We rent cleaning machines to supermarkets, warehouses and stations, where the crews change often and the machines get hard use. We need an autonomous commercial floor scrubber-dryer that a person can also walk by hand.

1. Volume: 300 machines a year.
2. It scrubs and dries 1,500 m² an hour in straight runs, at no more than 0.9 m/s near the public. It must pick up its water in turns too.
3. It scrubs to within 100 mm of a wall on its right.
4. It carries at least 60 L of clean water and holds at least 40 L of dirty water.
5. It runs 4 hours on a charge at a mean draw of 700 W. Our depot chargers give 24 V and 30 A.
6. Fully loaded, it climbs 10 degree ramps and holds on them. It crosses their feet and crests with its tools down.
7. Driving straight, it passes a 950 mm door. It is at most 1,400 mm long and 1,450 mm high. Dry mass is at most 150 kg, for our vans' loading ramps.
8. It works among the public: it stops on contact and at stair edges, and has an emergency stop. It is to be assessed to IEC 63327.
9. A dead machine can be pushed away by one person.
10. Untrained staff change brushes and squeegee blades without tools. The dirty-water side opens for washing out.
11. It survives scrapes along racking, wet floors and alkaline cleaner, indoors at 5 to 40 °C.

The maker has a general machine shop with sheet-metal, welding and coating work, 3D printers and an assembly hall. Regular suppliers mould, form and cast plastics, rubber and metals, and stock drives, batteries, sensors and electronics.

The designer's answer:

**What the ramp asks**

1. **Load case.** I size for 288 kg: an estimated 171 kg dry, plus 117 kg with both tanks full. A 10° ramp pulls with 288 × 9.81 × sin 10° = 491 N, and 2% rolling drag adds 57 N. Each drive wheel of 105 mm radius needs 548 × 0.105 / 2 = 28.8 N m; brush and blade drag, about 27.5 × 9.81 × 0.5 = 135 N, adds 7.1 N m.

**Keeping the middle free for brushes and squeegee**

2. **Two driven rear wheels and one front castor.** The brush deck hangs between them and the squeegee trails. A single driven wheel in the nose would carry only about a third of the weight, too little to rely on for grip on a wet ramp.

3. **Hub motors.** A 200 mm gearmotor inboard of each wheel bracket, whose inner face is 185 mm from the centreline, would reach across the middle, where the squeegee's yoke swings. Direct-drive outer-rotor motors stay inside the wheels. They give 18 N m rated and 45 N m peak, so the ramp is a short-time load.
   - Each enclosed brake holds 32 N m. Standing on the ramp asks 491 × 0.105 / 2 = 25.8 N m.
   - If the rear wheels carry everything and a bump doubles it, each takes 2,800 N. At the axle's 30 mm root that gives 2,800 × 62 / 2,611 mm³ = 66 MPa, where C45 yields at about 300 MPa. That root is drawn sharp: it needs a fillet, and its fatigue under side loads has to be worked out. The 6005 and 6004 bearings share the load.
   - Latching levers release the brakes for pushing. Their switches keep the drives dead meanwhile.

**Scrubbing wide in a short space**

4. **Two 300 mm discs.** At 0.8 m/s the rate needs a 521 mm path. One 530 mm disc with an 18 mm shroud, at the same centre, would reach back to 75 mm ahead of the axle, over the squeegee's post at 130 mm. Two discs 302 mm apart scrub 602 mm, once their tufts splay under load and close the 2 mm between them. They turn against each other, so their torques on the deck cancel. With 18.5 kg on the floor, each needs about 91 N × 0.5 × 0.118 m = 5.4 N m; the worm gearmotors give 8.

5. **Deck 46 mm to the right.** The squeegee roller meets a wall at 420 mm from the centreline. The brush edge reaches 347 mm, which leaves 73 mm. A centred deck would leave 119 mm and miss the target.

6. **A deck that floats and gives way.** Parallel 220 mm arms keep it level. A 750 N self-locking actuator lifts about 20 kg, or 196 N. Its pin runs in slots with 65 mm of travel: 30 for brush wear and 35 for ramps. At a crest the brushes must rise 358 × 427 / 785 × tan 10° = 34 mm.
   - Sideways, the deck turns 13° about a post against a spring. Set 13 mm short at 14 N/mm, the spring gives 182 N. The roller yields at 182 N × 80 / 112 = 130 N, so racking pushes the deck in instead of bending its arms.

**Drying in turns**

7. **A swinging squeegee.** A beam fixed to the frame would take every knock in its brackets and couldn't trail in a turn. This one swings 25° each way about a post ahead of the axle, and rocks 2° each way to follow the floor. The rear blade spans about 797 mm. The second actuator needs at most about 206 N to lift 9 kg. A slot at its pin leaves the squeegee resting on its own weight.

**Water round the battery**

8. **A double-walled U for clean water, with the recovery tank nested in it.** Two stacked tanks would bury the battery. Here the recovery tank lifts out once its drain hose is unscrewed, and opens up the battery and blower. Both are rotationally moulded HDPE: it resists the cleaner, and 300 a year doesn't repay injection moulds this large. Walls are 4.5 mm, and 6 mm with 20 mm grooves where suction acts. A relief valve opens at 12 kPa.

**Seeing and stopping**

9. **Layers of sensing.** A 3D lidar, two low planar lidars, cameras and twelve ultrasonic sensors steer the machine. For walking it by hand, a rear console has a touchscreen, selectors and a sprung speed wheel. A contact edge and the stop button act through a two-channel safety relay, which cuts the brakes' own supply. The cliff sensors stand close behind the contact edge: 51 mm further back, the castor's wheel could pass them by 21 mm just after reversing. They lead its trailing contact by 90 mm, less than a stop from full speed takes, so a camera must first slow the machine to 0.2 m/s.

10. **Supply.** A 24 V, 120 Ah lithium pack gives 2,880 Wh / 700 W = 4.1 h, and charges in 120 / 30 = 4 h.

11. **Cables and hoses.** The wheel motors' cables leave through the hollow axles and run forward under the chassis plate. The console's harness comes down a sleeve through the tank. Deck leads and hoses have slack loops. The 40 mm suction hose passes beside the squeegee's actuator.

**Making**

- Chassis, arms and carriers: laser-cut S235 with sawn rails and ties, welded and powder coated. Pivots are tapped or reamed after welding, so that they line up.
- Squeegee beam: stainless 304, because it lives in the wash water.
- Tanks, lid and console: rotational moulding, with draft, rounded edges and play for shrinkage.
- Nose, mask and deck shroud: vacuum-formed ABS, trimmed by router.
- Axles, hub covers, swing posts and lift pins: turned.
- Lidar guard, hose clip, inlet hood and basket: printed.
- Racks and sensor frame: aluminium sheet, to save mass.
- Bought: motors, brakes, actuators, castor, blower, pump, battery, sensors and controls, except our own control board.

**Assembly and service**

1. Weld and coat the chassis; fit castor, rear band, brakes and wheels.
2. Hang the squeegee yoke, then the deck.
3. Fit battery, blower, pump and valve; lower the tank body over them and bolt it from below.
4. Fit console, front skirt, electronics rack and splash wall.
5. Slide on the nose and clamp its sensor frame.
6. Set in the recovery tank, then cover and lid.
7. Fit brushes and squeegee. Brushes hold by magnets and pins, the beam by two knobs, and the blades by a latch and thumb screws.

**Check against the brief**

- Volume, 300 a year: the processes need no large injection tools; whether the shop's hours allow 6 machines a week has to be worked out.
- Rate: met for scrubbing, 0.602 × 0.8 × 3,600 = 1,734 m²/h at 0.8 m/s. Drying, straight and in turns: to be tested.
- Wall distance: met, 73 mm with the squeegee centred and its roller at the wall. Steering may add 27 mm at most, which is to be tested.
- Water: 72 L clean and 45 L dirty by estimate, to be measured. The dirty tank can fill first, after 45 / 1.5 = 30 minutes at full pump flow.
- Run time: 4.1 h on paper, with almost no reserve for ageing: a loss of 3% uses it up, so a larger pack must be chosen and its mass worked out. The mean draw is to be tested. The blower's full 400 W and 2 × 5.4 × 18.8 = 203 W at the brushes leave 97 W for all else, but driving alone takes (57 + 135) × 0.8 = 154 W, so the blower must be throttled; how far has to be worked out. Charger: its 30 A is within the socket's 40 A, but the buyer must still say whether its charging voltage suits lithium.
- Ramp: torque suffices, with 35.9 of the motors' 45 N m peak and 25.8 of the brakes' 32 N m. Wet grip, motor heating and castor load are to be tested. The deck has less than 1 mm to spare at the crest. The squeegee can rise about 51 mm, and 292 × tan 10° asks 51 mm, so the foot must be tried. Downwards the tools follow less: new brushes drop 30 of the 34 mm that a foot asks, worn ones less, and the squeegee drops 11 mm at most at a crest. Strips there stay unscrubbed or wet. Someone can slip there, so the slots at both tools' pins and the actuators' strokes must grow until the tools follow; the room has to be worked out.
- Size: met with the squeegee trailing straight, 840 wide, 1,255 long and 1,292 high. In a tight turn the squeegee reaches 480 mm to one side. Nothing centres it when it is raised, so it can stand out as far in a doorway, and the door is missed then. The yoke needs light centring springs, whose force and place have to be worked out.
- Dry mass: missed, about 171 kg against 150. Chassis, tanks and battery are the heaviest groups. The welded chassis must become aluminium, but it weighs about 31 kg, so that saves 20 kg at the very most. The front skirt, arms and yoke must follow, under a coat that outlasts scrapes, because alkaline cleaner attacks bare aluminium. Whether all this saves 21 kg and the weight of what this list adds, and at what price, has to be worked out.
- Emergency stop: fitted, as one button on the rear console. Going down a 10° ramp fully loaded, the brakes slow the machine by only (2 × 32 / 0.105 + 57 − 491) / 288 = 0.6 m/s². In the 0.1 s before they bite it rolls free and gains (491 − 57) / 288 × 0.1 = 0.15 m/s, so from 0.8 m/s it runs on for about 0.8 m. Down ramps, which the computer's inertial unit reports, the wheel driver holds it to 0.4 m/s, which cuts this to 0.05 + 0.55² / (2 × 0.6) = 0.3 m. Brakes a tenth weaker would make it 0.43 m, and wet tyres may slide, so this stop must be tried on a wet ramp.
- Contact stop and IEC 63327: to be tested and assessed. On the level the brakes give 2.3 m/s², and with the 0.1 s before they bite the machine runs on for 0.08 + 0.8² / (2 × 2.3) = 0.22 m. That is more than the contact edge can give, so the other sensors must slow it first; for that, safety-rated scanners wired to the relay must replace the planar lidars. They are taller than the 56 mm between chassis plate and shell floor, so the nose must make room, and the relay must be one with more inputs. Stopping at an edge from 0.2 m/s takes an estimated 29 of the 90 mm on the level: 20 before the brakes bite and 9 under them. Down a ramp it takes 20 + 33 = 53 mm. Both depend on the camera. Just after reversing, the cliff sensors lead the castor's wheel by only 30 mm, so the wheel driver holds the machine to 0.1 m/s for the first 0.3 m. From there it stops in 10 + 2 = 12 mm, or 10 + 8 = 18 mm down a ramp. Both ramp figures need the motors to hold the speed until the brakes bite: rolling free, the machine would take about 130 mm from 0.2 m/s and 70 mm from 0.1 m/s, and the castor would go over the edge. The drive wheels run 70 to 128 mm outside the cliff sensors, so an edge alongside can pass under a wheel unseen. Sensors that see the floor further ahead than the machine runs on, and in the drive wheels' tracks too, must replace these, and act on the relay. The contact edge covers only the nose, so in reverse the machine relies on its rear camera and ultrasonic sensors. The wheel driver holds it to 0.2 m/s there, but it needs a contact edge and cliff sensors at the rear too. The squeegee trails and swings behind the rear band, so their place has to be worked out. None of the changes that this list still asks for is in the model below yet, and all of them hold up its release.
- Pushing when dead: the release is provided, the effort is to be tested: about 57 N on the level, or 192 N with the tools stuck down, so their self-locking lifts need a hand crank to raise them. On a 10° ramp 434 N pulls it downhill, too much for one person; how it is to be recovered there must be asked of the buyer. A machine left switched off with its brakes released can roll away. A sprung handle on the console that sets both brakes when let go must work the levers in place of their latches. The levers' switches stay; the hand force for two brakes has to be worked out.
- Tool-free changes: met for brushes and both blades. Washing out: met, through the loose hatch cover.
- Scrapes, wet and cleaner: sealed wheel and brush drives and yielding tools are provided; endurance, also at 5 and 40 °C, is to be tested. The blower is only IP54, and the rack's cable slots are open to the battery bay: the blower needs a splash guard, and the slots need seals. The lifts' actuators have no protection class yet and must be sealed types. Rims, wheel covers and brush hubs are bare aluminium and need a coat that resists alkali.

design.py (build123d, millimetres) builds the pieces and their assembly, and ends with product, the parts list, where each made piece names the folder of its shop programs. Its other words: bodies: what moves as one, the first standing still; joins: how the copies of a body hold; joints: a tree, each at 0 in the pose drawn; stops: copies that meet at the end of a range; loops: pins that close a linkage; rolls: how it runs on the floor; springs: their two ends; cables: drawn only; order: each copy with the way it comes from, and how far; show: about six seconds of the product at work; along: threaded on before the wire is fixed; limbs: a latch, tab or flap that bends as part of its piece; yearly: how many are made in a year; spec: the ratings, loads, sizes and flows of such a product; drives: what moves each axis; tools: tool points with their payload. Part 1 of 5:

FILE: design.py
"""Autonomous floor scrubber-dryer: two hub motors, a front castor, a twin-disc deck and a trailing squeegee."""

import math
from functools import cache

from build123d import *

# x points to the robot's right, y forward; the origin is on the floor under the middle of the rear axle.

UP, DOWN, RIGHT, LEFT, AHEAD, ASTERN = (0, 0, 1), (0, 0, -1), (1, 0, 0), (-1, 0, 0), (0, 1, 0), (0, -1, 0)
SIDES = (1, -1)
BASE = (Align.CENTER, Align.CENTER, Align.MIN)
CUT = Mode.SUBTRACT
CLEAR = {3: 3.4, 4: 4.5, 5: 5.5, 6: 6.6, 8: 9}
CLINCH = {4: (5.4, 7.9, 2), 6: (8.7, 11, 4)}  # self-clinching nuts: hole, body, height
RIVET_HOLE, RIVET_SINK = {4: 6, 6: 9}, 1.5  # countersunk rivet nuts
NUT_H = 6.8  # ISO 4032 M8

# ---------------------------------------------------------------- Drawing aids


def at(point, way=UP, across=None):
    """A place whose z points along way."""
    return Plane(origin=point, x_dir=across, z_dir=way).location


def flip(v, side=-1):
    """A point or direction of the right side, on the given side."""
    return (side * v[0], *v[1:])


def both(point, way=UP, across=None):
    """A place on the right side and its twin on the left."""
    return [at(flip(point, s), flip(way, s), across and flip(across, s)) for s in SIDES]


def whole(half):
    """The corners of a symmetric outline from those of its right half."""
    return [*half, *(flip(p) for p in reversed(half) if p[0])]


def grid(place, dx, dy):
    """Places in a rectangle about a place; a pitch of 0 gives a pair."""
    return [place * Pos(x, y) for x in sorted({-dx / 2, dx / 2}) for y in sorted({-dy / 2, dy / 2})]


def ring(place, diameter, count, start=0):
    """Places on a pitch circle."""
    return [place * Rot(0, 0, start + 360 * k / count) * Pos(diameter / 2, 0) for k in range(count)]


def lift(places, height):
    return [p * Pos(0, 0, height) for p in places]


def under(places, depth):
    """The same places on the far side of a wall, facing the other way."""
    return [p * Pos(0, 0, -depth) * Rot(180, 0, 0) for p in places]


def on_wall(plan, k, distance, z):
    """A place on the outside of a skirt, that far along the k-th straight of its plan, and its twin."""
    a, b = (Vector(*c[:2], z) for c in plan[k:k + 2])
    way = (b - a).normalized()
    return both(tuple(a + way * distance), (way.Y, -way.X, 0), tuple(way))


def on_arc(centre, radius, angles, z, facing):
    """Places on a squeegee arc, facing away from its centre (1) or toward it (-1)."""
    return [Pos(0, centre, z) * Rot(0, 0, a) * at((0, -radius, 0), (0, -facing, 0), RIGHT) for a in angles]


def link_places(x, half, y, z, gap):
    """The fixed pivots of four parallel links, lower pair first: z points outward, x along the link."""
    return [at((x + s * half, y, z + rise), (s, 0, 0), ASTERN) for rise in (0, gap) for s in SIDES]


def run(corners, shift=0.0, closed=False):
    """Lines and arcs through corners (x, y, radius), shifted to their left."""
    points = [Vector(*c[:2]) for c in corners]
    ways = [(b - a).normalized() for a, b in zip(points, points[1:] + points[:1])]
    left = lambda w: Vector(-w.Y, w.X)
    marks = []
    for k, (point, corner) in enumerate(zip(points, corners)):
        a, b = ways[k - 1], ways[k]
        if not closed and k in (0, len(points) - 1):
            marks.append([point + left(a if k else b) * shift])
            continue
        turn = math.atan2(a.cross(b).Z, a.dot(b))
        tip = point + (left(a) + left(b)) * (shift / (1 + a.dot(b)))
        radius = corner[2] - math.copysign(1, turn) * shift if len(corner) > 2 and corner[2] else 0
        back, sag = radius * math.tan(abs(turn) / 2), radius * (1 / math.cos(turn / 2) - 1)
        marks.append([tip - a * back, tip + (b - a).normalized() * sag, tip + b * back] if radius > 0.01 else [tip])
    edges = []
    for k, mark in enumerate(marks):
        after = marks[(k + 1) % len(marks)][0]
        if len(mark) == 3:
            edges.append(Edge.make_three_point_arc(*mark))
        if (closed or k < len(marks) - 1) and (after - mark[-1]).length > 1e-4:
            edges.append(Edge.make_line(mark[-1], after))
    return edges


def outline(corners, inset=0.0, plane=Plane.XY):
    """The face inside corners (x, y, radius), drawn smaller all round by inset."""
    if sum(a[0] * b[1] - a[1] * b[0] for a, b in zip(corners, [*corners[1:], corners[0]])) < 0:
        corners = corners[::-1]
    return plane * Face(Wire(run(corners, inset, True)))


def strip(corners, thickness, plane=Plane.XY):
    """The section of a bent strip: one face runs through the corners, the metal lies to their left."""
    near, far = Wire(run(corners)), Wire(run(corners, thickness))
    return plane * Face(Wire([*near.edges(), *far.edges(), *(Edge.make_line(near @ k, far @ k) for k in (0, 1))]))


def oblong(x0, y0, x1, y1, radius=0):
    return [(x0, y0, radius), (x1, y0, radius), (x1, y1, radius), (x0, y1, radius)]


def level(z):
    return Plane.XY.offset(z)


def flank(x):
    """A plane across the robot's width, drawn in y and z."""
    return Plane.YZ.offset(x)


def front(y):
    """A plane across the robot's length, drawn in x and z."""
    return Plane.XZ.offset(-y)


def prism(corners, way, inset=0.0):
    """An endless prism along way through corners (x, y, z, radius)."""
    plane = Plane(origin=(0, 0, 0), z_dir=way)
    seen = [(*tuple(plane.to_local_coords(Vector(*c[:3])))[:2], *c[3:]) for c in corners]
    return Solid.extrude(outline(seen, inset, plane.offset(-3000)), plane.z_dir * 6000)


def upright(plan):
    return [(c[0], c[1], 0, *c[2:]) for c in plan], UP


def crosswise(profile):
    return [(0, *c) for c in profile], RIGHT


def lengthwise(section):
    return [(c[0], 0, *c[1:]) for c in section], AHEAD


def paired(*shapes):
    """Faces (point, normal) or prisms (corners, way) of the right side, with their twins."""
    return [(flip(a, s) if isinstance(a, tuple) else [flip(c, s) for c in a], flip(b, s)) for a, b in shapes for s in SIDES]


def soft(prisms, faces, edge, inset=0.0):
    """What lies inside all prisms and behind all faces, with every edge rounded; inset gives the room behind a wall."""
    with BuildPart() as body:
        add(prism(*prisms[0], edge))
        for shape in prisms[1:]:
            add(prism(*shape, edge), mode=Mode.INTERSECT)
        for point, normal in faces:
            split(bisect_by=Plane(origin=point, z_dir=normal).offset(-edge), keep=Keep.BOTTOM)
        offset(amount=edge - inset)
    return body.part


def scoop(plane, corners, depth, ramp, grow=0.0, over=2.0):
    """A recess below a plane, whose walls run in by ramp; grow gives its back behind a wall."""
    slope = ramp / depth
    faces = [outline(corners, -h * slope - grow * math.hypot(1, slope), plane.offset(h)) for h in (over, -depth - grow)]
    return Solid.make_loft([f.outer_wire() for f in faces], ruled=True)


def dish(plane, corners, depth, ramp, grow=0.0, over=3.0, radius=6):
    """A scoop whose floor is rounded into its walls."""
    shape = scoop(plane, corners, depth, ramp, grow, over)
    return shape.fillet(radius + grow, shape.faces().sort_by(Axis(plane.origin, plane.z_dir))[0].edges())


def blend(body, radius, inset, mode=Mode.ADD):
    """A smooth body joined to the piece that is being built, or cut from it, with the new edge rounded."""
    add(body, mode=mode)
    fillet(edges(Select.NEW), radius + (inset if mode == Mode.ADD else -inset))


def holes(places, diameter, depth, above=0.0):
    """Holes down from the places, in the piece that is being built."""
    with Locations(*lift(places, -depth)):
        Cylinder(diameter / 2, depth + above, align=BASE, mode=Mode.SUBTRACT)


def slab(x0, y0, z0, x1, y1, z1, mode=Mode.ADD):
    """A block between two corners, in the piece that is being built."""
    with Locations(((x0 + x1) / 2, (y0 + y1) / 2, (z0 + z1) / 2)):
        Box(abs(x1 - x0), abs(y1 - y0), abs(z1 - z0), mode=mode)


def rod(diameter, z0, z1, place=Location(), mode=Mode.ADD):
    """A cylinder along the z of a place, in the piece that is being built."""
    with Locations(place * Pos(0, 0, (z0 + z1) / 2)):
        Cylinder(diameter / 2, abs(z1 - z0), mode=mode)


def turned(profile):
    """A revolve about z of corners (diameter, z, radius), in the piece that is being built."""
    revolve(outline([(c[0] / 2, *c[1:]) for c in profile], plane=Plane.XZ), Axis.Z)


def pad(corners, plane, amount, mode=Mode.ADD):
    """An extrusion along a plane's normal, in the piece that is being built."""
    extrude(outline(corners, plane=plane), amount, dir=plane.z_dir, mode=mode)


def drilled(table):
    """The holes of a table, in the piece that is being built."""
    for places, diameter, depth in table:
        holes(places, diameter, depth, 2)


def sunk(table):
    """The holes for a table of rivet nuts, in the piece that is being built."""
    for places, d in table:
        with Locations(*places):
            CounterSinkHole(RIVET_HOLE[d] / 2, RIVET_HOLE[d] / 2 + RIVET_SINK, 8, 90)


def oval(length, width, z0, z1, place=Location(), mode=Mode.ADD):
    """A bar with round ends, in the piece that is being built."""
    with BuildSketch(Plane(place).offset(z0)) as shape:
        SlotOverall(length, width)
    extrude(shape.sketch, z1 - z0, dir=Plane(place).z_dir, mode=mode)


# ---------------------------------------------------------------- Sizes of the outside

FRAME_Z = 300  # top of the chassis plate
ROTO = 4.5  # wall of the rotational mouldings
FORMED = 3  # wall of the vacuum-formed shells
SEAM = 4

# Clean tank and upper body: a double-walled U that is open to the front
TANK_FRONT, TANK_FOOT, TANK_EDGE = 582, 316, 12
RIM, CREASE = 8, 3  # radii of outside and inside edges
SEAT_LINE = [(-300, 778), (363, 667, 120), (508, FRAME_Z)]  # two mouldings, welded on the seam inside the bay; a two-part mould can't release the shoulder's groove between them
CONSOLE_Z, CONSOLE_Y = 878, 113  # the step that the console sits on
FLANK = ((289, 0, 0), (1, -0.045, 0.02))
FENDER = ((305, 0, 0), (1, -0.03, 0))
TOP = at((0, CONSOLE_Y, 1190), (0, 0.075, 1), RIGHT)
TOP_LINE = [(TANK_FRONT, 1113), (505, 1160.6, 40), (CONSOLE_Y, 1190)]
STEP_LINE = [(CONSOLE_Y, 1080, 30), (-89, CONSOLE_Z, 30), (-300, CONSOLE_Z)]
UPPER_PLAN = whole([(0, -188, 800), (340, -134), (340, 700)])
UPPER_CORNER = ((268, -92, CONSOLE_Z), (0.8, -0.6, 0))
WAIST = ((0, -182, 830), (0, -0.85, -0.53))
WAIST_CORNER = ((268, -92, 822), (0.76, -0.57, -0.32))
SHOULDER_LINE, TUCK = [(-1200, 953), (372, 755, 260), (748, -215)], (-108, -138, -34)  # where the flank turns in, and the way it runs
LOWER_PLAN = whole([(0, -226, 1000), (258, -187), (301, -130), (324, 640)])
PLINTH_PLAN = whole([(238, -176), (282, -116), (290, 400)])
CREST = [(284, -700, 790), (313, 296, 634, 110), (320, 495, 200), (320, 495, -2500), (284, -3500, -2500), (284, -3500, 1200)]
CREST_WAY = (-1, 2.4, 0.7)
REAR_CREST_Z, REAR_CREST_WAY = 706, (0, 1, 0.7)
CORNER_CREST = ((301, -130, 700), (0.62, -0.46, 0.64))
OUTER_ARCH = [(-100, 583, 55), (172, 538, 75), (290, 240, 30), (-112, 240, 30)]
INNER_ARCH = [(-72, 482, 45), (150, 452, 60), (212, 240, 20), (-84, 240, 20)]
RECESS_X = 254  # floor of the recesses in the right flank
HOSE_RECESS = [(458, 1240, 12), (458, 950, 20), (486, 920, 20), (486, 566, 30), (558, 566, 30), (558, 1240, 12)]
VALVE_POCKET = oblong(412, 260, 526, 376, 18)
SPOUT_LINE = oblong(-400, 560, -80, CONSOLE_Z - 6)
SPOUT_LIP, SPOUT_TOP, SPOUT_FACE, SPOUT_SIDE = (62, -294, 762), (0, -1, 1), (0, -0.89, -0.46), (0.9, -0.4, -0.2)
SPOUT_NOTCH = whole([(88, 574, 25), (150, 790, 20)])
FILLER, FILLER_D = at((0, -240, 816), SPOUT_TOP, RIGHT), 80
REAR_PANEL, PANEL_FLOOR = oblong(-212, 270, 212, 394, 30), whole([(0, -219, 993), (257, -180), (257, -300)])
INNER_PANEL, PANEL_STEP = oblong(-194, 250, 194, 370, 24), 4
GAUGE_X, GAUGE_Y, GAUGE_HOLE = 238, -168, 16  # level tube
GAUGE_PORTS = [at((GAUGE_X, -148, 345), ASTERN), at((GAUGE_X, -116, 830), ASTERN)]
GAUGE_GROOVE = [(180, -270), (220, -148), (256, -148), (296, -270)]
GAUGE_POCKET = oblong(214, 802, 280, 856, 16)
GAUGE_MARKS, MARK = [at((178, -199.1, z), (0.151, -1, 0), (1, 0.151, 0)) for z in (425, 555, 680)], (22, 3, 1)
MARK_FRAME = oblong(-17, -17, 17, 17, 1.5)
FILLER_FRAME, HOSE_FRAME, TAP_FRAME = at((0, -177.9, 922), ASTERN, RIGHT), at((286.2, 421, 1087), FLANK[1], (0.045, 1, 0)), at((315.4, 351, 350), (1, -0.03, 0), (0.03, 1, 0))
BAY_HALF, WELL_HALF, LEDGE_Z, WELL_Y = 194, 216, 750, 176  # battery bay and the well of the recovery tank, each at its foot
BAY_DRAFT, GROOVE_DRAFT, WELL_DRAFT = 2, 3, 1.5  # degrees to the moulds' upright pull; the polyethylene shrinks onto these cores
BAY_SLOPE, WELL_SLOPE = (math.tan(math.radians(a)) for a in (BAY_DRAFT, WELL_DRAFT))
BAY_WALL, WELL_WALL = ((BAY_HALF, 0, FRAME_Z), (1, 0, BAY_SLOPE)), ((WELL_HALF, 0, LEDGE_Z), (1, 0, -WELL_SLOPE))
BAY_BACK, BAY_KNEE = -56, 802
BAY_LINE = [(700, 200), *((BAY_BACK + BAY_SLOPE * (z - FRAME_Z), z) for z in (200, BAY_KNEE)), (400, 1240), (700, 1240)]
WELL_LINE = [(700, LEDGE_Z), *((WELL_Y - WELL_SLOPE * (z - LEDGE_Z), z) for z in (LEDGE_Z, 1300)), (700, 1300)]
WELL_PLAY, TONGUE_PLAY = 5, 3  # rotational mouldings stray by 1%
RIB = 20  # depth of the grooves that stiffen the tanks' flat walls
BAY_GROOVES = [p * Rot(-GROOVE_DRAFT, 0, 0) for p in (Pos(0, BAY_BACK, FRAME_Z), *(Pos(s * BAY_HALF, y, FRAME_Z) * Rot(0, 0, 90 * s) for s in SIDES for y in (130, 260)))]
TONGUE_X, TONGUE_Y = 232, -134  # the part of the tank that the console nests over
TONGUE_SLOPE = ((0, -70, 1045), (0, -1, 1))

# Lid and console
LID_TOP, LID_BACK = 1255, CONSOLE_Y + 3
LID_LINE = [(LID_BACK, LID_TOP), (190, LID_TOP, 600), (496, 1220, 70), (570, 1181), (571, 1124.5), (506, 1164.6, 44), (LID_BACK, 1193.8)]
LID_BEVEL = ((272, CONSOLE_Y, 1218), (0.66, 0.035, 0.75))
LID_NOSE_BEVEL = ((291, 520, 1172), (0.62, 0.34, 0.71))
CONSOLE_LINE = [(CONSOLE_Y - SEAM, LID_TOP), (CONSOLE_Y - SEAM, 1082, 26), (-91, CONSOLE_Z + SEAM, 26), (-300, CONSOLE_Z + SEAM), (-300, LID_TOP)]
SCREEN = at((0, -196, 1182), (0, -0.819, 0.574), RIGHT)  # the middle of the glass, 55 degrees from level
BEZEL_H, BEZEL_T = 20, 18  # between the bezel and the housing, spacers squeeze a sponge gasket by a third
BEZEL_SEAT = SCREEN * Pos(0, 0, -BEZEL_H)
BEZEL_LINE = oblong(-226, -128, 226, 112, 30)
CHIN = at((0, -230, 1019), (0, -0.77, -0.64), RIGHT)  # the rear camera's window
CHIN_PAD, CHIN_RISE = oblong(-100, 992, 100, 1046, 14), 8
HEAD_WAY, NECK_SIDE = (0, -0.35, 0.94), ((226, -215, 1058), (1, -0.25, -0.35))
PODS = both((311, -9, 1010), (0.7, 0.52, -0.49), (0, 0.49, 0.52))  # the side cameras' windows
POD_BACK = ((340, -22, 1026), (0.62, -0.57, 0.54))
BEACON, SHELF_PLAN = at((-272, 6, LID_TOP + 1)), [(-200, 92), (-316, 42, 20), (-316, -44, 20), (-200, -70)]
DIMPLE_LINE = [(0, 0), (12, 0, 5), (26, 14)]
CONSOLE_SCREWS = [*both((107, -165, 920), ASTERN), *both((263, 59, 1134), RIGHT)]

# Nose: front shell, mask and sensor spine
SHELL_BACK, SHELL_FOOT = 586, 356
SHELL_SIDE = ((308, SHELL_BACK, SHELL_FOOT), (1, 0.03, 0.02))
NOSE_LINE = [(400, 250), (920, 250), (868, 470, 500), (834, 560, 300), (806, 1046, 170), (400, 1272)]
NOSE_CORNER = [(303, 814, 100), (294, 760, 1044, 120), (290, 300, 1252), (-900, -1500, 1256), (-900, -1500, -900), (303, 814, -900)]
NOSE_CORNER_WAY = (0.556, -0.48, -0.193)
BOND = 0.1  # glue line
MASK_BACK, SPINE_FLOOR = 594, 1164.1  # clear of the lid as it swings
MASK_LINE = whole([(168, 452, 35), (214, 545, 60), (214, 1230)])
WINDOW_PLANE = Plane(Rot(15, 0, 0) * front(1035).location)  # the shell is routed leaning back
MASK_WINDOW = whole([(150, 236, 30), (192, 324, 40), (192, 791, 30), (64, 791, 10), (64, 966, 20)])  # in the shell behind the mask
CHEEK_PLANE = Plane(origin=(0, 834, 560), x_dir=LEFT, z_dir=(0, 486, 28)).offset(FORMED + BOND)
CHEEKS = oblong(-186, 58, 186, 370, 70)
RIDGE_Y = 839  # the face of the mask's upright ridge
BROW = ((0, 846, 900), (0.115, 1, 0.1))
SPINE_HALF, SPINE_WAY, SPINE_TAPER = 94, (1, -1, -1), ((50, 856, 886), (0.86, 0.6, -0.5))
SPINE_LINE = [(760, 800), (857, 886), (850, 958, 30), (829, 992, 20), (822, 1054, 120), (614, 1200, 20), (545, 1201), (545, 800)]
HOOD_PLAN, HOOD_SIDE = whole([(90, 900), (102, 680)]), ((82, 790, 1070), (1, 0.25, 0.5))
HOODS = [(52, 18, 0.475), (72, 27, 0.36)]  # half width, half height and slope of their sides
FRONT_CAMERAS = [at((0, 866, 904), (0, 0.97, -0.24), RIGHT), at((0, 811, 1066), AHEAD, RIGHT)]
CAMERA_WINDOWS, CAMERA_WINDOW = [at(p.position, AHEAD, RIGHT) for p in lift(FRONT_CAMERAS, -FORMED / 2)], (82, 22)
EYE = at((0, 824, 1005), AHEAD, RIGHT)
TURRET = at((0, 745, 1128), (0, 0.17, 1), RIGHT)
TURRET_D, TURRET_H = 70, 46
FIN_LINE = [(600, 1150), (608, 1202), (698, 1222), (722, 1222), (724, 1166), (722, 1100), (640, 1100)]
FIN_SIDE = ((19, 700, 1221), (1, 0.05, 0.28))
SUNK = 3  # the brow lights and the upper camera lie in recesses
LIGHT_BARS = lift(both((156, 825.46, 926), BROW[1], (1, -0.115, 0)), -SUNK)
RIDGE_LIGHT = at((0, RIDGE_Y, 706), AHEAD, UP)
FLAP, FLAP_FOLD = at((298.74, 686, 669), SHELL_SIDE[1], (-0.03, 1, 0)), 32

# Skirts
SKIRT_T, SKIRT_LOW, SKIRT_TOP, BAND_LOW = 1.5, 82, 320, 170
SKIRT_PLAN = [(310, 590), (304, 806, 4), (196, 894, 4), (0, 906, 1200)]
SKIRT_ARCH = [(560, 238), (640, 238, 36), (694, 72), (560, 72)]
BAND_PLAN = [(0, -228, 1000), (252, -190, 40), (301, -122, 40), (305, 212, 30), (314, 244, 30), (317, 430, 30), (307, 478, 30), (310, 588)]
BAND_EDGE = [(-300, 230), (52, 230, 70), (124, 171, 14), (152, 171, 14), (252, 238, 70), (640, 238), (640, 100), (-300, 100)]
SONAR_Z, LAMP_Z = 262, 184
SKIRT_SONARS = [*on_wall(SKIRT_PLAN, 0, 100, SONAR_Z), *on_wall(SKIRT_PLAN, 1, 38, SONAR_Z), *on_wall(SKIRT_PLAN, 2, 95, SONAR_Z)]
SKIRT_LAMPS = on_wall(SKIRT_PLAN, 1, 74, LAMP_Z)
SONAR_COLLARS, COLLAR = on_wall(BAND_PLAN, 0, 192, SONAR_Z), (70, 42, 3)
BAND_SONARS = [*lift(SONAR_COLLARS, COLLAR[2]), *on_wall(BAND_PLAN, 2, 142, SONAR_Z), *on_wall(BAND_PLAN, 4, 82, SONAR_Z)]
BAND_LAMPS = on_wall(BAND_PLAN, 2, 57, SONAR_Z)
SENSOR_HOLE = (40, 24)
LIDARS, LIDAR_D = both((252, 768, FRAME_Z), UP, RIGHT), 62
LINER_PLAN = [(274, 590), (274, 716, 3), (208, 716, 3), (168, 866, 3)]
BUMPER_BACK, BUMPER_LOW, BUMPER_TOP, BUMPER_WIDE = 692, 58, 85, 36
CLIFF_SENSORS = both((170, 875, SKIRT_LOW - 4), DOWN)  # close behind the contact edge, and ahead of the castor's wheel even after reversing
STAY_Y, STAY_X = 796, 161  # where the bumper bears on its stays

# ---------------------------------------------------------------- Sizes of the chassis and the drives

PLATE_T, CHEEK_T = 5, 8
UNDER = FRAME_Z - PLATE_T
RAIL_X, RAIL_W, RAIL_H, RAIL_BACK, RAIL_FRONT = 165, 40, 30, -150, 850
RAIL_WALL, RAIL_R = 2, 3
RAILS = [Pos(s * RAIL_X, 0, UNDER - RAIL_H / 2) for s in SIDES]
GUSSETS = [Rot(0, 0, a) for a in (0, 180)]

# Hub motors, drawn along z with +z outboard
WHEEL_R, WHEEL_X, TYRE_W, RIM_D, RIM_BORE, RIM_HALF = 105, 269, 58, 180, 160, 24
WHEELS = [at((s * WHEEL_X, 0, WHEEL_R), (s, 0, 0), (0, s, 0)) for s in SIDES]
SEAT = RAIL_X + RAIL_W / 2 + CHEEK_T - WHEEL_X  # the bracket's outer face
# The outer rings turn under the load and are pressed; the inner rings slide on, and the outboard one floats
AXLE_LINE = [(0, SEAT - 5), (23.8, SEAT - 5), (24.8, SEAT - 4.5), (24.8, SEAT), (59, SEAT), (60, SEAT + 0.5), (60, -62.5), (59, -62), (30, -62), (30, -30.5), (29, -29), (24.98, -29), (24.98, 20), (24, 20.5), (19.98, 20.5), (19.98, 32.5), (19, 33), (0, 33)]
AXLE_GROOVE = (23.9, 17, 18.3)  # DIN 471, 25 mm
AXLE_FLANGE, AXLE_END, AXLE_BORE, GLAND_TAP = 14, at((0, 0, SEAT - 5), DOWN), (10.5, 85), (16, 12)
AXLE_LEAD, AXLE_LEAD_SIZE, LEAD_Z = at((0, -1, 2), ASTERN, UP), (22, 9), 9  # a slot into the bore, under the notch in the stator's hub
WEB_HOLE = Pos(37, 0)  # for the encoder's lead
AXLE_KEY, AXLE_KEY_SIZE = at((0, 8.5, 4), AHEAD, UP), (20, 8)  # DIN 6885, 8 x 7 x 20
AXLE_TAPS = ring(at((0, 0, SEAT), DOWN), 44, 4, 45)
BRAKE_TAPS = ring(at((0, 0, SEAT), DOWN, RIGHT), 100, 3, 90)
RIM_LINE = [(RIM_BORE + 1, -RIM_HALF), (RIM_D - 1, -RIM_HALF), (RIM_D, 0.5 - RIM_HALF), (RIM_D, RIM_HALF - 0.5), (RIM_D - 1, RIM_HALF), (RIM_BORE + 1, RIM_HALF), (RIM_BORE, RIM_HALF - 0.5), (RIM_BORE, 0.5 - RIM_HALF)]
COVER_FACE = 29
OUTER_SCREWS, INNER_SCREWS = ring(at((0, 0, COVER_FACE)), 170, 8), ring(at((0, 0, -COVER_FACE), DOWN, RIGHT), 170, 8, 22.5)
RIM_TAPS, RIM_TAP, COUNTERSINK = lift(OUTER_SCREWS + INNER_SCREWS, RIM_HALF - COVER_FACE), (3, 9), 6.9
INNER_COVER_LINE = [(41, -38), (84, -38), (85, -37.5), (85, -29), (178.6, -29), (179.6, -28.5), (179.6, -24), (159.9, -24), (159.9, -20), (158.9, -19.5), (58, -19.5), (58, -12.5), (57, -12), (48, -12), (46.98, -12.5), (46.98, -29), (40, -29), (40, -37.5)]
OUTER_COVER_LINE = [(0, 34.5), (36, 34.5), (36, 33), (41.98, 33), (41.98, 20), (43, 19.5), (158.9, 19.5), (159.9, 20), (159.9, 24), (179.6, 24), (179.6, 28.5), (178.6, 29), (60, 29), (56, 36), (52, 38), (0, 38)]
INNER_SEAL, OUTER_SEAL = (157.7, -23, -21), (157.7, 21, 23)  # grooves for O-rings 157 x 1.5
COVER_GROOVE = (49.5, -17, -15.15)  # DIN 472, 47 mm
DISH, DISH_DEPTH, DISH_FIELDS = (68, 150), 4, ring(Location(), 0, 8)
DIMPLES, DIMPLE = ring(at((0, 0, 38)), 36, 3), (5, 1.5)
BRAKE_PINS, BRAKE_PIN_SEAT, BRAKE_PIN_DEPTH = ring(at((0, 0, -38), DOWN, RIGHT), 74, 3), 5.98, 11
BRAKES = [WHEELS[0], WHEELS[1] * Rot(0, 0, -120)]  # both release levers point to the rear
LEVER, LEVER_T, LEVER_SWING = Pos(0, 0, -66) * Rot(0, 0, 150), 4, 12
RELEASE_SWITCH = LEVER * Pos(65, 0, LEVER_T + 1)  # it is shut only while the lever lies at rest

CASTOR, CASTOR_R, TRAIL = Pos(0, 815, 128), 50, 30
CASTOR_WHEEL = CASTOR * Pos(0, -TRAIL, CASTOR_R - 128)
CASTOR_TAPS = grid(CASTOR * Rot(180, 0, 0), 68, 80)
CASTOR_CHEEKS = [Pos(x, 0, 0) for x in (48, -48 - PLATE_T)]
RIB_T, RIB_Y = 4, (750, 846)  # two ribs close the castor's box and take its load to the rails
CASTOR_RIBS, BUMPER_STAYS = [Pos(0, y) for y in RIB_Y], [Pos(x, 0) for x in (STAY_X, -STAY_X - RIB_T)]

# Both lifts share their links, bushes, screws and actuator
LINK, LINK_T, LINK_GAP, FLANGE, LINK_PLAY, TIE_D = 220, 6, 55, 1.5, 1, 16
DECK_TIE_FROM, SQUEEGEE_TIE_FROM = 40, 26  # the squeegee's actuator passes over its upper tie
ACTUATOR_IN = 215  # between its pins, drawn in

# Brush deck, as drawn lifted off the floor
DECK_X, DECK_Y, DECK_Z, DECK_HALF, BRUSH_PITCH = 46, 358, 168, 55, 302
DECK_T, DECK_DOWN, DECK_UP = 6, 44, 16
DECK_FLOAT = 30  # the actuator runs on in a slot, so that the deck lies on the floor by its own 18 kg until the 35 mm tufts are worn
DECK_RISE = 35  # the slot runs on by this much more, so that new brushes ride up over a threshold or the crest of a 10 degree ramp
DECK = Pos(DECK_X, DECK_Y, DECK_Z)
BRUSHES = [DECK * Pos(s * BRUSH_PITCH / 2, 0, DECK_T) for s in SIDES]
BRUSH_AXES = grid(Location(), BRUSH_PITCH, 0)
HANGER_Y, DECK_PIVOT_Z = 700, 199
DECK_PIVOTS = link_places(DECK_X, DECK_HALF, HANGER_Y, DECK_PIVOT_Z, LINK_GAP)
DECK_CHEEKS = [Pos(DECK_X + x, 0, 0) for x in (DECK_HALF - CHEEK_T, -DECK_HALF)]
DECK_TOP_PIN, DECK_PIN = Vector(DECK_X, 545, 455), Vector(DECK_X, 545, 224)
DECK_ACTUATOR, DECK_ROD = (at(p, DOWN, AHEAD) for p in (DECK_TOP_PIN, DECK_PIN))
LUG_T, LUG_GAP = 4, 20.6  # two lugs flank the actuator's rod
DECK_LUGS, DECK_PIN_HALF = [Pos(DECK_X + x, 0) for x in (LUG_GAP / 2, -LUG_GAP / 2 - LUG_T)], LUG_GAP / 2 + LUG_T + 0.2
# The deck hangs on an upright post. A knock on its roller swings it back inside the contact edge with 130 to 210 N, and a spring brings it out again
DECK_POST, DECK_SWING, DECK_WEB_Z, WEB_FRONT = DECK * Pos(0, 112, DECK_T), 13, (9, 56), 20
DECK_POST_LINE = [(0, 0), (35, 0), (36, 0.5), (36, 7.5), (19.95, 7.5), (19.95, 66.5), (19, 67), (0, 67)]  # the journal leaves the welded carrier end play, so that the washer never clamps it
DECK_STOP, DECK_STOP_D = Pos(0, -38), 14
DECK_BUFFER_BORE, DECK_BUFFER_D, DECK_BUFFER_Z = 13.5, 32, (3, 19)  # a polyurethane sleeve on the stop pin catches the deck when it springs back
DECK_SPRING, SPRING_SIZE, SPRING_FREE, SPRING_COILS = at((-28, -80, DECK_WEB_Z[0] + CHEEK_T / 2), RIGHT), (3.5, 25, 74), 87, 11  # wire, outside, fitted length
SPRING_TONGUE = (10, 14)
SHROUD_LINE = [(168.4, -160), (166, -58, 7), (141, -58, 5), (139, 0, 7), (0, 0)]
SHROUD_LOW, SHROUD_OPENING = -84, 112
SPLASH_R, SPLASH_T, SPLASH_Z, SPLASH_BAND = 169.2, 3, (-120, -65), (-81, -69)  # the rubber skirts give way as the tufts wear
SHROUD_TAPS = [at((x, y, 0), DOWN) for x in (-190, -30, 190) for y in (-108, 108)]
SKIRT_SCREWS = [at((x, s * 166.4, sum(SPLASH_BAND) / 2), (0, s, 0), RIGHT) for s in SIDES for x in (-90, -14, 14, 90)]  # they draw the band onto the skirts along the straights, and pin the skirts' ends
DECK_WINDOWS = [oblong(-56, -92, 56, -4, 16), oblong(-266, -50, -214, 50, 20), *(oblong(s * 84, t * 62, s * 172, t * 116, 14) for s in SIDES for t in SIDES)]  # they lighten the plate
MOTOR_TAPS, MOTOR_END = grid(at((0, 0, 0), DOWN), 64, 64), 176
NOZZLE_TAPS = grid(at((0, 0, DECK_T)), BRUSH_PITCH - 144, 0)
DECK_ROLLER = at((274, 0, DECK_T))
HUB_TOP, HUB_FOOT = -15, -77
HUB_LINE = [(19, HUB_TOP - 0.5), (20, HUB_TOP), (39, HUB_TOP), (40, HUB_TOP - 0.5), (40, -67), (99, -67), (100, -67.5), (100, HUB_FOOT + 0.5), (99, HUB_FOOT), (30, HUB_FOOT), (30, -68), (19, -68)]
HUB_PINS, HUB_MAGNETS = (ring(at((0, 0, HUB_FOOT), DOWN, RIGHT), 74, 3, a) for a in (0, 60))
HUB_PIN_SEAT, MAGNET_SEAT, HUB_KEYWAY = 7.98, (15.1, 5), (6, 12.3)
BRUSH_KEY = at((6, 0, -42), RIGHT, UP)  # DIN 6885, 6 x 6 x 32

# Squeegee
SWING_Y, SWING, YOKE_HALF, SQUEEGEE_UP = 130, 25, 30, 45  # it swings until the beam nears the drive wheels
YOKE_PIVOT_Y, YOKE_PIVOT_Z = 10, 89
YOKE_PIVOTS = link_places(0, YOKE_HALF, YOKE_PIVOT_Y, YOKE_PIVOT_Z, LINK_GAP)
YOKE_CHEEKS = [Pos(x, 0, 0) for x in (YOKE_HALF - CHEEK_T, -YOKE_HALF)]
WEB_Z = (150, 248)  # undersides of the yoke's two webs
POST_TOP = UNDER - CHEEK_T
POST = Pos(0, SWING_Y, POST_TOP)
POST_LINE = [(0, 0), (39, 0), (40, -0.5), (40, -28), (19.95, -28), (19.95, -138.4), (19, -138.9), (0, -138.9)]  # the welded yoke hangs on the washer, with end play under the shoulder
POST_TAPS = ((10, 22), (8, 18))  # size and depth at its head and its foot
STOP_PIN, STOP_D = Pos(0, SWING_Y + 50, POST_TOP), 20
YOKE_PIN, HORN_PIN = Vector(0, 60, 215), Vector(0, -154, 112)
YOKE_ACTUATOR, YOKE_ROD = (at(p, HORN_PIN - YOKE_PIN, (HORN_PIN - YOKE_PIN).cross(Vector(LEFT))) for p in (YOKE_PIN, HORN_PIN))
BEAM_Z = 59  # underside of the beam's top plate
REAR_ARC, FRONT_Y = (238, 49), 554  # y of the centres; half angle. The front blade ends on the rear wall, and so shuts the suction chamber
REAR_LAYERS, FRONT_LAYERS = (520, 524, 528, 530), (800, 796, 793, 791)  # radii of wall, blade and strap
HOOK_ANGLE, STRAP_JOINT, BLADE_Z, BLADE_PIN_SEAT = 47, -40, 42, 4.98  # the rear strap hooks on two pins, and a latch draws it tight over the whole blade
HOOK_PINS, BLADE_PINS = (on_arc(REAR_ARC[0], REAR_LAYERS[0], angles, BLADE_Z, 1) for angles in ((HOOK_ANGLE, -HOOK_ANGLE), (-30, -10, 10, 30)))
LATCH, KEEPER = on_arc(REAR_ARC[0], REAR_LAYERS[3], (STRAP_JOINT - 3, STRAP_JOINT + 2), BLADE_Z, 1)
FRONT_SCREWS = on_arc(FRONT_Y, FRONT_LAYERS[3], (-18, -10, -4, 4, 10, 18), BLADE_Z, -1)
BEAM_TOP = BEAM_Z + PLATE_T
PORT, PORT_D, PORT_H = Pos(0, -264, BEAM_TOP), 40, 30
KNOBS = both((139, -248, BEAM_TOP), UP, RIGHT)
END_ROLLERS = both((370, -94, BEAM_TOP))
TAIL_R, TAIL_X = 29, 260
FLARE = 3  # the blades bend by this much before the tail wheels land
TAIL_WASHER, TAIL_SET = 1.6, (-2, 8)  # the wheels are set in slots, to follow the blades' wear
TAIL_WHEELS = both((TAIL_X - TAIL_WASHER, -284, TAIL_R + FLARE), LEFT)
TAIL_ARMS = [Pos(x, 0, 0) for x in (TAIL_X, -TAIL_X - PLATE_T)]
ROLL_PIN, ROLL, ROLL_LENGTH = at((0, -182, 82), ASTERN), 2, 50  # the beam rocks on it and follows the floor
CARRIER_LOW, CARRIER_TOP, CARRIER_HALF = BEAM_TOP + PLATE_T + 1, 98, YOKE_HALF - CHEEK_T
MOUNT_CHEEKS = [Pos(x, 0, 0) for x in (CARRIER_HALF, -CARRIER_HALF - LINK_T)]
CARRIER_PLAY = 2  # between the lugs: carrier and mount are both welded and coated
CARRIER_BUSHES = [ROLL_PIN * Pos(0, 0, CARRIER_PLAY), ROLL_PIN * at((0, 0, ROLL_LENGTH - LINK_T), DOWN)]
PITCH_SET, BOLT_SLOT = 3, 8.2  # the upper pivots are set in slots, 3 degrees of pitch each way
ROLLER_LINE = [(10.2, 0), (24, 0), (24, 1.5), (96, 1.5), (100, 3.5), (100, 23), (96, 25), (20, 25), (20, 19.6), (10.2, 19.6)]
TAIL_WHEEL_LINE = [(10.2, 0), (20, 0), (20, 3), (54, 3), (2 * TAIL_R, 5), (2 * TAIL_R, 24), (54, 26), (20, 26), (20, 19.7), (10.2, 19.7)]
PIN_HALF = 10  # from the middle of a lift's pin to its head
PIN_SLOT = 6.6
SQUEEGEE_FLOAT, FLOAT_TILT = 30, 10  # the horn's slot lets the squeegee ride up at the foot of a 10 degree ramp
SQUEEGEE_DOWN = FLARE + TAIL_SET[1]  # the actuator runs on, so that worn blades still flare
LIFT_PINS = [at(p, RIGHT, UP) for p in (DECK_TOP_PIN, DECK_PIN, YOKE_PIN, HORN_PIN)]

# ---------------------------------------------------------------- Sizes of the equipment

BAND_TAPS = [*both((288, 60, UNDER), DOWN), *both((296, 380, UNDER), DOWN), *both((110, -196, UNDER), DOWN)]
TANK_BOLTS = [*both((215, -120, FRAME_Z), DOWN), *both((240, 549, FRAME_Z), DOWN)]
TANK_INSERT, TANK_BOLT_HOLE = (18, 24), 14  # heat-set inserts in moulded blind pockets; the plate's holes are wide for the moulding's shrinkage
NOSE_POSTS = [*both((238, 650, FRAME_Z)), *both((112, 835, FRAME_Z))]
NOSE_POST_LINE = [(6.6, 0), (19, 0), (20, 0.5), (20, 20), (14, 20), (14, 55.5), (13, 56), (6.6, 56)]
LIDAR_SCREWS = [q for p in LIDARS for q in grid(p * Rot(180, 0, 0), 36, 0)]
BATTERY, BATTERY_SIZE = Pos(0, 310, FRAME_Z), (280, 330, 240)
BATTERY_TAPS = grid(BATTERY, 220, 354)
BRIDGE, BRIDGE_H = Pos(0, 280, FRAME_Z), 258
BRIDGE_TAPS = grid(BRIDGE, 2 * RAIL_X, 140)
RAIL_HOLES = [RAILS[0].inverse() * p for p in lift(BRIDGE_TAPS[2:], -PLATE_T)]  # room for the tips of the bridge's screws
BLOWER = Pos(-50, 290, FRAME_Z + BRIDGE_H + 20)
BUFFERS = ring(BLOWER * Pos(0, 0, -20), 176, 3, 30)
MUFFLER = Pos(-96, 30, FRAME_Z)
MUFFLER_TAPS = grid(MUFFLER, 0, 92)
PUMP, SOLENOID = Pos(-70, 572, FRAME_Z), Pos(112, 575, FRAME_Z)
PUMP_TAPS, SOLENOID_TAPS = grid(PUMP, 70, 76), grid(SOLENOID, 56, 0)
BARB_D, WATER_HOSE_D = 10, 12  # 9 x 12 hose up to the valve, and 6 x 8 on to the nozzles
DOCK = at((-90, -160, UNDER), DOWN, RIGHT)
DOCK_TAPS = grid(DOCK, 80, 0)
SUCTION_WAY = Pos(105, 30, FRAME_Z)  # outside the sweep of the squeegee's actuator
CABLE_WAYS = [([*both((115, 779, FRAME_Z)), SUCTION_WAY], 54), ([Pos(-42, 503, FRAME_Z), Pos(118, 515, FRAME_Z)], 30)]
LANE_Z, BEND = 284, 3.2  # height of the cables under the chassis, and their bends in diameters

# Bosses that are spin-welded into the tanks, each with a seat for an O-ring 20 x 2
RECOVERY_T, FRONT_PLAY, FULL_Z = 6, 8, 1057  # the recovery tank's wall, its room for passing the sensor frame's screws, and its level at 45 litres
RECOVERY_FRONT = at((0, TANK_FRONT - FRONT_PLAY - 5, LEDGE_Z), UP, RIGHT) * Rot(-0.8, 0, 0)
FLOAT_GROOVE = RECOVERY_FRONT * Pos(-128, 0)
BOSSES = [at((-240, 262, FRAME_Z), DOWN, AHEAD), at((RECESS_X, 456, 346), RIGHT, UP), at((50 * BAY_SLOPE - BAY_HALF, 40, FRAME_Z + 50), (1, 0, -BAY_SLOPE), (BAY_SLOPE, 0, 1)),
          FLOAT_GROOVE * at((0, -RIB, FULL_Z - LEDGE_Z), AHEAD, DOWN)]
BOSS_D, BOSS_FACE, RING_SEAT = 30, 1.5, 1.5
BOSS_LINE = [(20, -16), (BOSS_D - 2, -16), (BOSS_D, -15), (BOSS_D, 0), (36, 0), (36, BOSS_FACE), (25.5, BOSS_FACE), (25.5, BOSS_FACE - RING_SEAT), (20, BOSS_FACE - RING_SEAT)]
STRAINER, TAP_VALVE, CLEAN_FLOAT, RECOVERY_FLOAT = lift(BOSSES, BOSS_FACE)
STRAINER_BARB = STRAINER * at((36, 0, 42), RIGHT)  # valve and bowl hang inside the left edge of the band, where a hand reaches them

HATCH, HATCH_Y = oblong(-160, 106, 160, 326, 40), 216  # on the top plane
TOP_STEP, TOP_STEP_SIDE = [(456, 1250), (463, 1133), (700, 1117), (700, 1250)], ((180, 0, 1133), (1, 0, -0.06))  # it stiffens the hatch's front edge, and leaves a driver room at the sensor frame's screws
WELL_SEAL, SEAL_SQUEEZE = (20, 14, 2), 1.2  # a T-section shuts the gap round the tank: depth of its stem, reach and thickness of its wings. Spills run forward on it, and off over the body's arms
HATCH_LIP, HATCH_SQUEEZE, COVER_T, COVER_LAP = 7, 2.2, 8, 17  # a loose cover lies on the tank's own seal, and the suction draws it down
COVER = TOP * Pos(0, 0, HATCH_LIP - HATCH_SQUEEZE)
COVER_PEGS, PEG = grid(Pos(0, HATCH_Y), 274, 174), (20, 24)  # they stand in the hatch's corners
COVER_GRIP, GRIP_BAR = Pos(0, 290, COVER_T), (120, 16, COVER_T)
RELIEF, RELIEF_D = Pos(-80, 150, COVER_T), 32  # it lets air in when the hose is blocked
LID_POCKETS = [(oblong(-196, 72, 196, 360, 60), SEAM, 18, 6), (oblong(-128, 102, 128, 324, 44), SEAM + 18, 10, 14)]  # outline, foot, depth, ramp: 9 clear of the cover and its fittings, so that the lid's height doesn't matter to the seal
LID_BUFFERS, BUFFER_HOLE = [TOP * Pos(s * 251, 300) for s in SIDES], 8  # the lid lands on the body
INLET_PIPE, AIR_PIPE = Pos(70, 260, LEDGE_Z), Pos(*tuple(BLOWER.position)[:2], LEDGE_Z + 62)
FUNNEL = (112, 68)  # in the tank's floor, under the air pipe: it leads the blower's boot in
PIPE_D, AIR_D, INLET_TOP, AIR_TOP, SLEEVE_D = 40, 50, 372, 288, 32
BLOWER_TOP, BLOWER_SPIGOT = 164, 24
BOOT, BOOT_NOSE = BLOWER * Pos(0, 0, BLOWER_TOP + BLOWER_SPIGOT), (42, 106)  # its bellows follow the tank 8 to each side; its fins seal 20 to 50 up the air pipe, whatever the tank's height
FLOOR_RIBS, SUMP_X, SUMP_HALF, SUMP_Z = (396, 478), (104, 160), 34, 570  # a channel in the floor runs into a sump behind the drain hose; its two faces that shrink onto the mould have the bay's draft
HOOD_LINE, HOOD_MOUTH = whole([(28, -20), (28, 16), (3, 42)]), 60
SLIP, HOOD_BOSSES = 0.3, [at((0, -28, -10), ASTERN, RIGHT), at((28, 50, -10), RIGHT, AHEAD)]  # thumb screws hold the hood, the basket and the float cage
CAGE_BOSS = at((0, -AIR_D / 2 - 8, -10), ASTERN, RIGHT)
HARNESS_SLEEVE, HARNESS_LENGTH = at(*TONGUE_SLOPE, RIGHT), 202
DRAIN_SLEEVE, DRAIN_SLEEVE_D, DRAIN_LENGTH = at((RECESS_X, 522, 606), RIGHT, UP), 56, 74  # the hose's stem has 9 of room all round in it
DRAIN_BOSS, DRAIN_STEM = DRAIN_SLEEVE * Pos(0, 0, SUMP_X[1] - RECESS_X), (30, 1.5)  # the stem is screwed into the sump from outside, onto an O-ring 30 x 2
DRAIN_BOSS_D = 40
DRAIN_BOSS_LINE = [(DRAIN_STEM[0], -16), (DRAIN_BOSS_D - 2, -16), (DRAIN_BOSS_D, -15), (DRAIN_BOSS_D, 0), (46, 0), (46, BOSS_FACE), (35.5, BOSS_FACE), (35.5, BOSS_FACE - RING_SEAT), (DRAIN_STEM[0], BOSS_FACE - RING_SEAT)]
HOSE_X, HOSE_D = 277, 36
STEM_SHOULDER = HOSE_X - SUMP_X[1] - BOSS_FACE
HOSE_CLIP = at((RECESS_X, 522, 1030), RIGHT, AHEAD)
CLIP_SCREWS = [HOSE_CLIP * Pos(-40, y) for y in (-8, 8)]
BAR_SCREWS = [p for z in (916, 940) for p in both((256, TANK_FRONT, z), AHEAD)]
WALL_T, WALL_LOW = 2, LEDGE_Z - 15  # the splash wall shuts the electronics off from the tank's well; it is bedded in butyl tape on the body's arms, which isn't drawn
WALL_LINE = whole([(270, WALL_LOW, 10), (270, 1050, 20), (288, 1080, 20), (288, 1124, 10), (230, 1166, 20)])
SHELL_SEAL = (15, 4)  # section and squeeze of the sponge strip in the front shell's rim, which presses on the body and the wall
WALL_SCREWS = [p for z in (770, 1080) for p in both((256, TANK_FRONT, z), AHEAD)]
BODY_VENTS = both((218, TANK_FRONT, 318), AHEAD)
CONSOLE_NUTS = [*both((107, TONGUE_Y, 920), ASTERN), *both((TONGUE_X, 59, 1134), RIGHT)]
SLEEVE_LINE = [(6.6, 1.5), (17.4, 1.5), (18, 1.2), (18, 0), (12.6, 0), (12.6, -30.7), (12, -31), (6.6, -31)]
HINGE, HINGE_R, HINGE_HALF, LID_OPEN = Pos(0, 26, LID_TOP), 10, 220, 115  # open, the lid leans past centre on the hinge's stop
HINGE_PIN = HINGE * at((0, 0, HINGE_R + 1.5), RIGHT, AHEAD)
HINGE_SCREWS = [[HINGE * Pos(x, y) for x in (-160, 0, 160) for y in row] for row in ((-20, -42), (104, 126))]  # console, lid

# Console, in the screen's plane
GLASS, GLASS_T, DISPLAY = (270, 154), 3, (235, 143)
GLASS_SEAT, DISPLAY_WINDOW, DISPLAY_WAY = (oblong(-x / 2 - play, -y / 2 - play, x / 2 + play, y / 2 + play, 6) for (x, y), play in ((GLASS, 0.3), (DISPLAY, 1), (DISPLAY, 2)))
BEZEL_EDGE, BEZEL_SINK, BUTTON_HOLE, BUTTON_ROOM, BUTTON_WALL = 10, (14, 12), 22.3, 35, 4
BUTTON_WAY, BEZEL_GASKET_T, WINDOW_GASKET_T, WINDOW_GAP, SPACER = 30, 3, 2, 1.5, (4.3, 9)
SPACER_SEAT = SPACER[1] - 0.4  # the gaskets keep the spacers captive
STOP_BUTTON, START_BUTTON, KEY_SWITCH = Pos(-172, -57), Pos(166, -58), Pos(-196, 40)

SELECTORS = [Pos(-158, 58), Pos(160, 14)]
BUTTONS = [STOP_BUTTON, START_BUTTON, KEY_SWITCH, *SELECTORS]
SPEED_WHEEL = Pos(196, 70, -BEZEL_H)
SPEED_NOTCH = oblong(170, 46, 260, 94, 6)
SPEED_SCREWS = grid(SPEED_WHEEL * Pos(-12, 0), 0, 30)
BEZEL_SCREWS = [Pos(x, y) for x, y in ((-202, -104), (0, -106), (202, -104), (-170, 91), (0, 91), (152, 91))]
BEZEL_NOTCHES, NOTCH_LENGTH = [p * Rot(0, 0, math.copysign(90, p.position.Y)) * Pos(15, 0) for p in BEZEL_SCREWS], 44
SIDE_GRIPS = [SCREEN * p for p in both((226, -52, -BEZEL_H - 21), RIGHT, AHEAD)]
CORNER_GRIPS = both((247.6, -119.2, 1095), UPPER_CORNER[1], UP)
CAMERA_SIZE = (84, 24, 20)
WINDOWS = [*PODS, CHIN]
WINDOW_PLATES, WINDOW_LINE = lift(WINDOWS, WINDOW_GAP), oblong(-87, -23, 87, 23, 9)
WINDOW_SCREWS = [q for p in WINDOWS for q in grid(p, 150, 0)]
STRAP_SCREWS = grid(Pos(0, 0, 2), 116, 0)  # they draw a strap against the back of each camera
SPINE_SLOPE = Vector(0, *SPINE_LINE[5][:2]) - Vector(0, *SPINE_LINE[4][:2])
SPINE_FOOT = at((0, *SPINE_LINE[4][:2]), SPINE_SLOPE.cross(Vector(RIGHT)), RIGHT)
FIN_FOOT = SPINE_FOOT * Pos(0, -150, 0.15)
FRAME_T, FRAME_HALF, FRAME_FOOT, WEB_TOP = 3, 33, (52, 962, 1150), 1110  # the front cameras and the turret are screwed to a welded frame, which leans on the splash wall
FRAME_WEBS = [Pos(x, 0) for x in (FRAME_HALF - FRAME_T, -FRAME_HALF)]
# The nose is located by its posts alone. Above the recovery tank two screws clamp the frame to the wall wherever it comes to lie, within 8 of its place; the wall's free top edge gives lengthwise
FRAME_SCREWS, FRAME_HOLE, FRAME_WASHER = grid(at((0, TANK_FRONT, 1140), ASTERN, RIGHT), 86, 0), 22, (40, 2.5)
CAMERA_SEATS, FIN_PAD = under(FRONT_CAMERAS, FORMED + CAMERA_SIZE[2]), (-214, -115)
CAMERA_TAPS = grid(at((0, 0, -CAMERA_SIZE[2]), DOWN, RIGHT), 45, 0)
FIN_SCREWS = under([SPINE_FOOT * Pos(0, -y) for y in (165, 203)], FORMED + FRAME_T)
TURRET_SCREWS = under(grid(TURRET, 40, 0), 6)

# Electronics rack, in the plane of its face: x to the robot's left, y up
RACK_Y, RACK_T, RACK_HALF, RACK_TOP = 664, 2, 165, 896
RACK = at((0, RACK_Y, 0), AHEAD, LEFT)
RACK_SLOTS, RACK_SLOT = (446, 600, 724), (230, 18)  # cable ways
STAY_SCREWS, STAY_SET = grid(RACK * Pos(0, RACK_TOP - 16), 260, 0), 7  # to the tank bar, in upright slots for the body's shrinkage
RACK_FOOT_TAPS = [Pos(x, RACK_Y - 26, FRAME_Z) for x in (-120, -40, 40, 120)]
UNITS = {  # place, length, width, height
    "computer": (Pos(0, 800), 190, 120, 55),
    "wheel driver": (Pos(80, 660), 120, 96, 32),
    "cleaning driver": (Pos(-80, 660), 120, 96, 40),
    "safety relay": (Pos(-90, 565), 90, 45, 70),
    "converter": (Pos(-90, 490), 76, 58, 32),
    "contactor": (Pos(100, 400), 56, 60, 62),
    "precharge": (Pos(10, 400), 60, 40, 30),
    "fuse": (Pos(-90, 400), 60, 30, 30),
}
UNIT_TAPS = [q for place, length, *_ in UNITS.values() for q in grid(RACK * place, length + 14, 0)]
SERVICE, COLLAR_WAY = at((246, 0, 661), RIGHT, UP), (42, 14)  # a panel behind the flap: x up, y to the rear
SERVICE_UNITS = {"charge socket": (Pos(0, -649), 56, 28, 40), "fuse box": (Pos(0, -676), 56, 22, 34), "isolator": (Pos(0, -713), 56, 48, 22)}
SERVICE_TAPS = [q for place, length, *_ in SERVICE_UNITS.values() for q in grid(SERVICE * place, length + 14, 0)]
PANEL_SCREWS = grid(at((RACK_HALF, 640, SERVICE.position.Z), RIGHT, UP), 180, 20)
BOARD, BOARD_SIZE, BOARD_HOLES = RACK * Pos(72, 530, 8), (150, 100), (140, 90)
BOARD_TAPS, STANDOFF_D = grid(BOARD * Pos(0, 0, -8), *BOARD_HOLES), 4.2
BOARD_PLUGS = {
    **{name: (16.5 * k - 57.75, -40) for k, name in enumerate(("deck lift", "squeegee lift", "valve", "pump", "right brake", "left brake", "light bars", "switched"))},
    **{name: (x, 41) for name, x in (("CAN", -56), ("panel", -35), ("right bus", -9), ("left bus", 15), ("recovery float", 35), ("clean float", 48))},
    **{name: (x, y) for name, x, y in (("right cliff", 62, 26), ("left cliff", 62, 14), ("beacon", 62, 2), ("supply", -60, 20), ("brake supply", 36, -9))},
}

# Holes that are drilled in the mouldings: places, diameter, depth
PILOT = 3.2  # for 4.2 mm tapping screws
STEM = (20, 1.5)  # thread of the fittings
TANK_HOLES = [([FILLER], FILLER_D, 8), (GAUGE_PORTS[:1], GAUGE_HOLE, 8), (BOSSES[:3], BOSS_D, 8)]
BODY_HOLES = [([HARNESS_SLEEVE, *under([HARNESS_SLEEVE], 194.5)], SLEEVE_D, 8), ([DRAIN_SLEEVE], DRAIN_SLEEVE_D, DRAIN_LENGTH),
              (GAUGE_PORTS[1:], GAUGE_HOLE, 8), (BODY_VENTS, 6, 8), (LID_BUFFERS, BUFFER_HOLE, 8)]
RECOVERY_HOLES = [(under([INLET_PIPE], 0), PIPE_D, 9), (under([AIR_PIPE], 0), AIR_D, 9), ([DRAIN_BOSS], DRAIN_BOSS_D, 9), (BOSSES[3:], BOSS_D, 9)]
CONSOLE_HOLES = [(CONSOLE_SCREWS, 13, 34), (under([HARNESS_SLEEVE * Pos(0, 0, TONGUE_PLAY)], 0), 40, 8), (lift([SCREEN * p for p in BUTTONS], -BEZEL_H), BUTTON_WAY, 8), ([BEACON], 20.5, 8),
                 ([p * Pos(x, 0) for p in WINDOWS for x in (-47.5, -28.5, -9.5, 9.5, 28.5, 47.5)], 32, 8),
                 ([q for p in SIDE_GRIPS + CORNER_GRIPS for q in grid(p, 50, 0)] + [SCREEN * SPEED_WHEEL * Pos(-12, 0)], 8, 8)]
SHELL_HOLES = [([FLAP * Pos(x, -8) for x in (-14, 0, 14)], 76, 6)]  # the service window, cut with a hole saw
MASK_HOLES = [([*LIGHT_BARS, RIDGE_LIGHT], 6, 6), (under(FIN_SCREWS, FORMED + FRAME_T), CLEAR[4], 6), ([EYE], 12.4, 6), ([TURRET], 12, 40)]
SHROUD_HOLES = [(under(SHROUD_TAPS, 0), CLEAR[5], 6), (lift([*NOZZLE_TAPS, DECK_ROLLER, DECK.inverse() * DECK_POST], -DECK_T), 21, 6)]

# Rivet nuts in the mouldings: places, thread
LID_NUTS = [(HINGE_SCREWS[1], 4)]
SHROUD_NUTS = [(SKIRT_SCREWS, 4)]
BODY_NUTS = [(CONSOLE_NUTS, 6), (BAR_SCREWS + CLIP_SCREWS + WALL_SCREWS, 4)]  # all drilled in one jig, which stands on the body's foot
HOUSING_NUTS = [([*HINGE_SCREWS[0], *WINDOW_SCREWS, *(SCREEN * p for p in lift(BEZEL_SCREWS, -BEZEL_H) + SPEED_SCREWS)], 4)]

# ---------------------------------------------------------------- Outer forms; with an inset they give the room behind the wall


def side_plane(face, depth=0.0):
    """A flank face as a plane that is drawn in y and z."""
    point, normal = face
    return Plane(origin=point, x_dir=(-normal[1], 1, 0), z_dir=normal).offset(-depth)


def face_of(place, height=0.0):
    plane = Plane(place).offset(height)
    return tuple(plane.origin), tuple(plane.z_dir)


def tongue_form(inset):
    plan = whole([(150, TONGUE_Y), (TONGUE_X, -60), (TONGUE_X, 170)])
    return soft([upright(plan)], [TONGUE_SLOPE, ((0, 0, 1172), UP), ((0, 0, 850), DOWN)], 10, inset)


def bay_form(inset):
    return soft([crosswise(BAY_LINE)], paired(BAY_WALL), 30, -inset)


def flank_recess(line, inset):
    return soft([crosswise(line)], [((RECESS_X, 0, 0), LEFT), ((400, 0, 0), RIGHT)], 6, -inset)


def wall_groove(place, half, inset, *ends):
    """A groove up a wall that faces +y of its place; it runs through, or out at the faces given."""
    return place * soft([upright(whole([(half, -RIB), (half + RIB + 20, 20)]))], [((0, 0, -100), DOWN), ((0, 0, 1100), UP), *ends], RIM, -inset)


def insert_pockets(places, inset):
    """The skin runs round each pocket, and so stays shut."""
    radius, depth, mouth = TANK_INSERT[0] / 2, TANK_INSERT[1], RIM
    wall = run([(0, -depth), (radius, -depth, CREASE), (radius, 0, mouth), (radius + mouth + 0.2, 0)], -inset)
    rim = tuple(wall[-1] @ 1)[:2]
    section = Plane.XZ * Face(Wire([*wall, *run([rim, (rim[0], 1), (0, 1), (0, -depth - inset)])]))
    for place in places:
        revolve(place * section, Axis(place), mode=CUT)
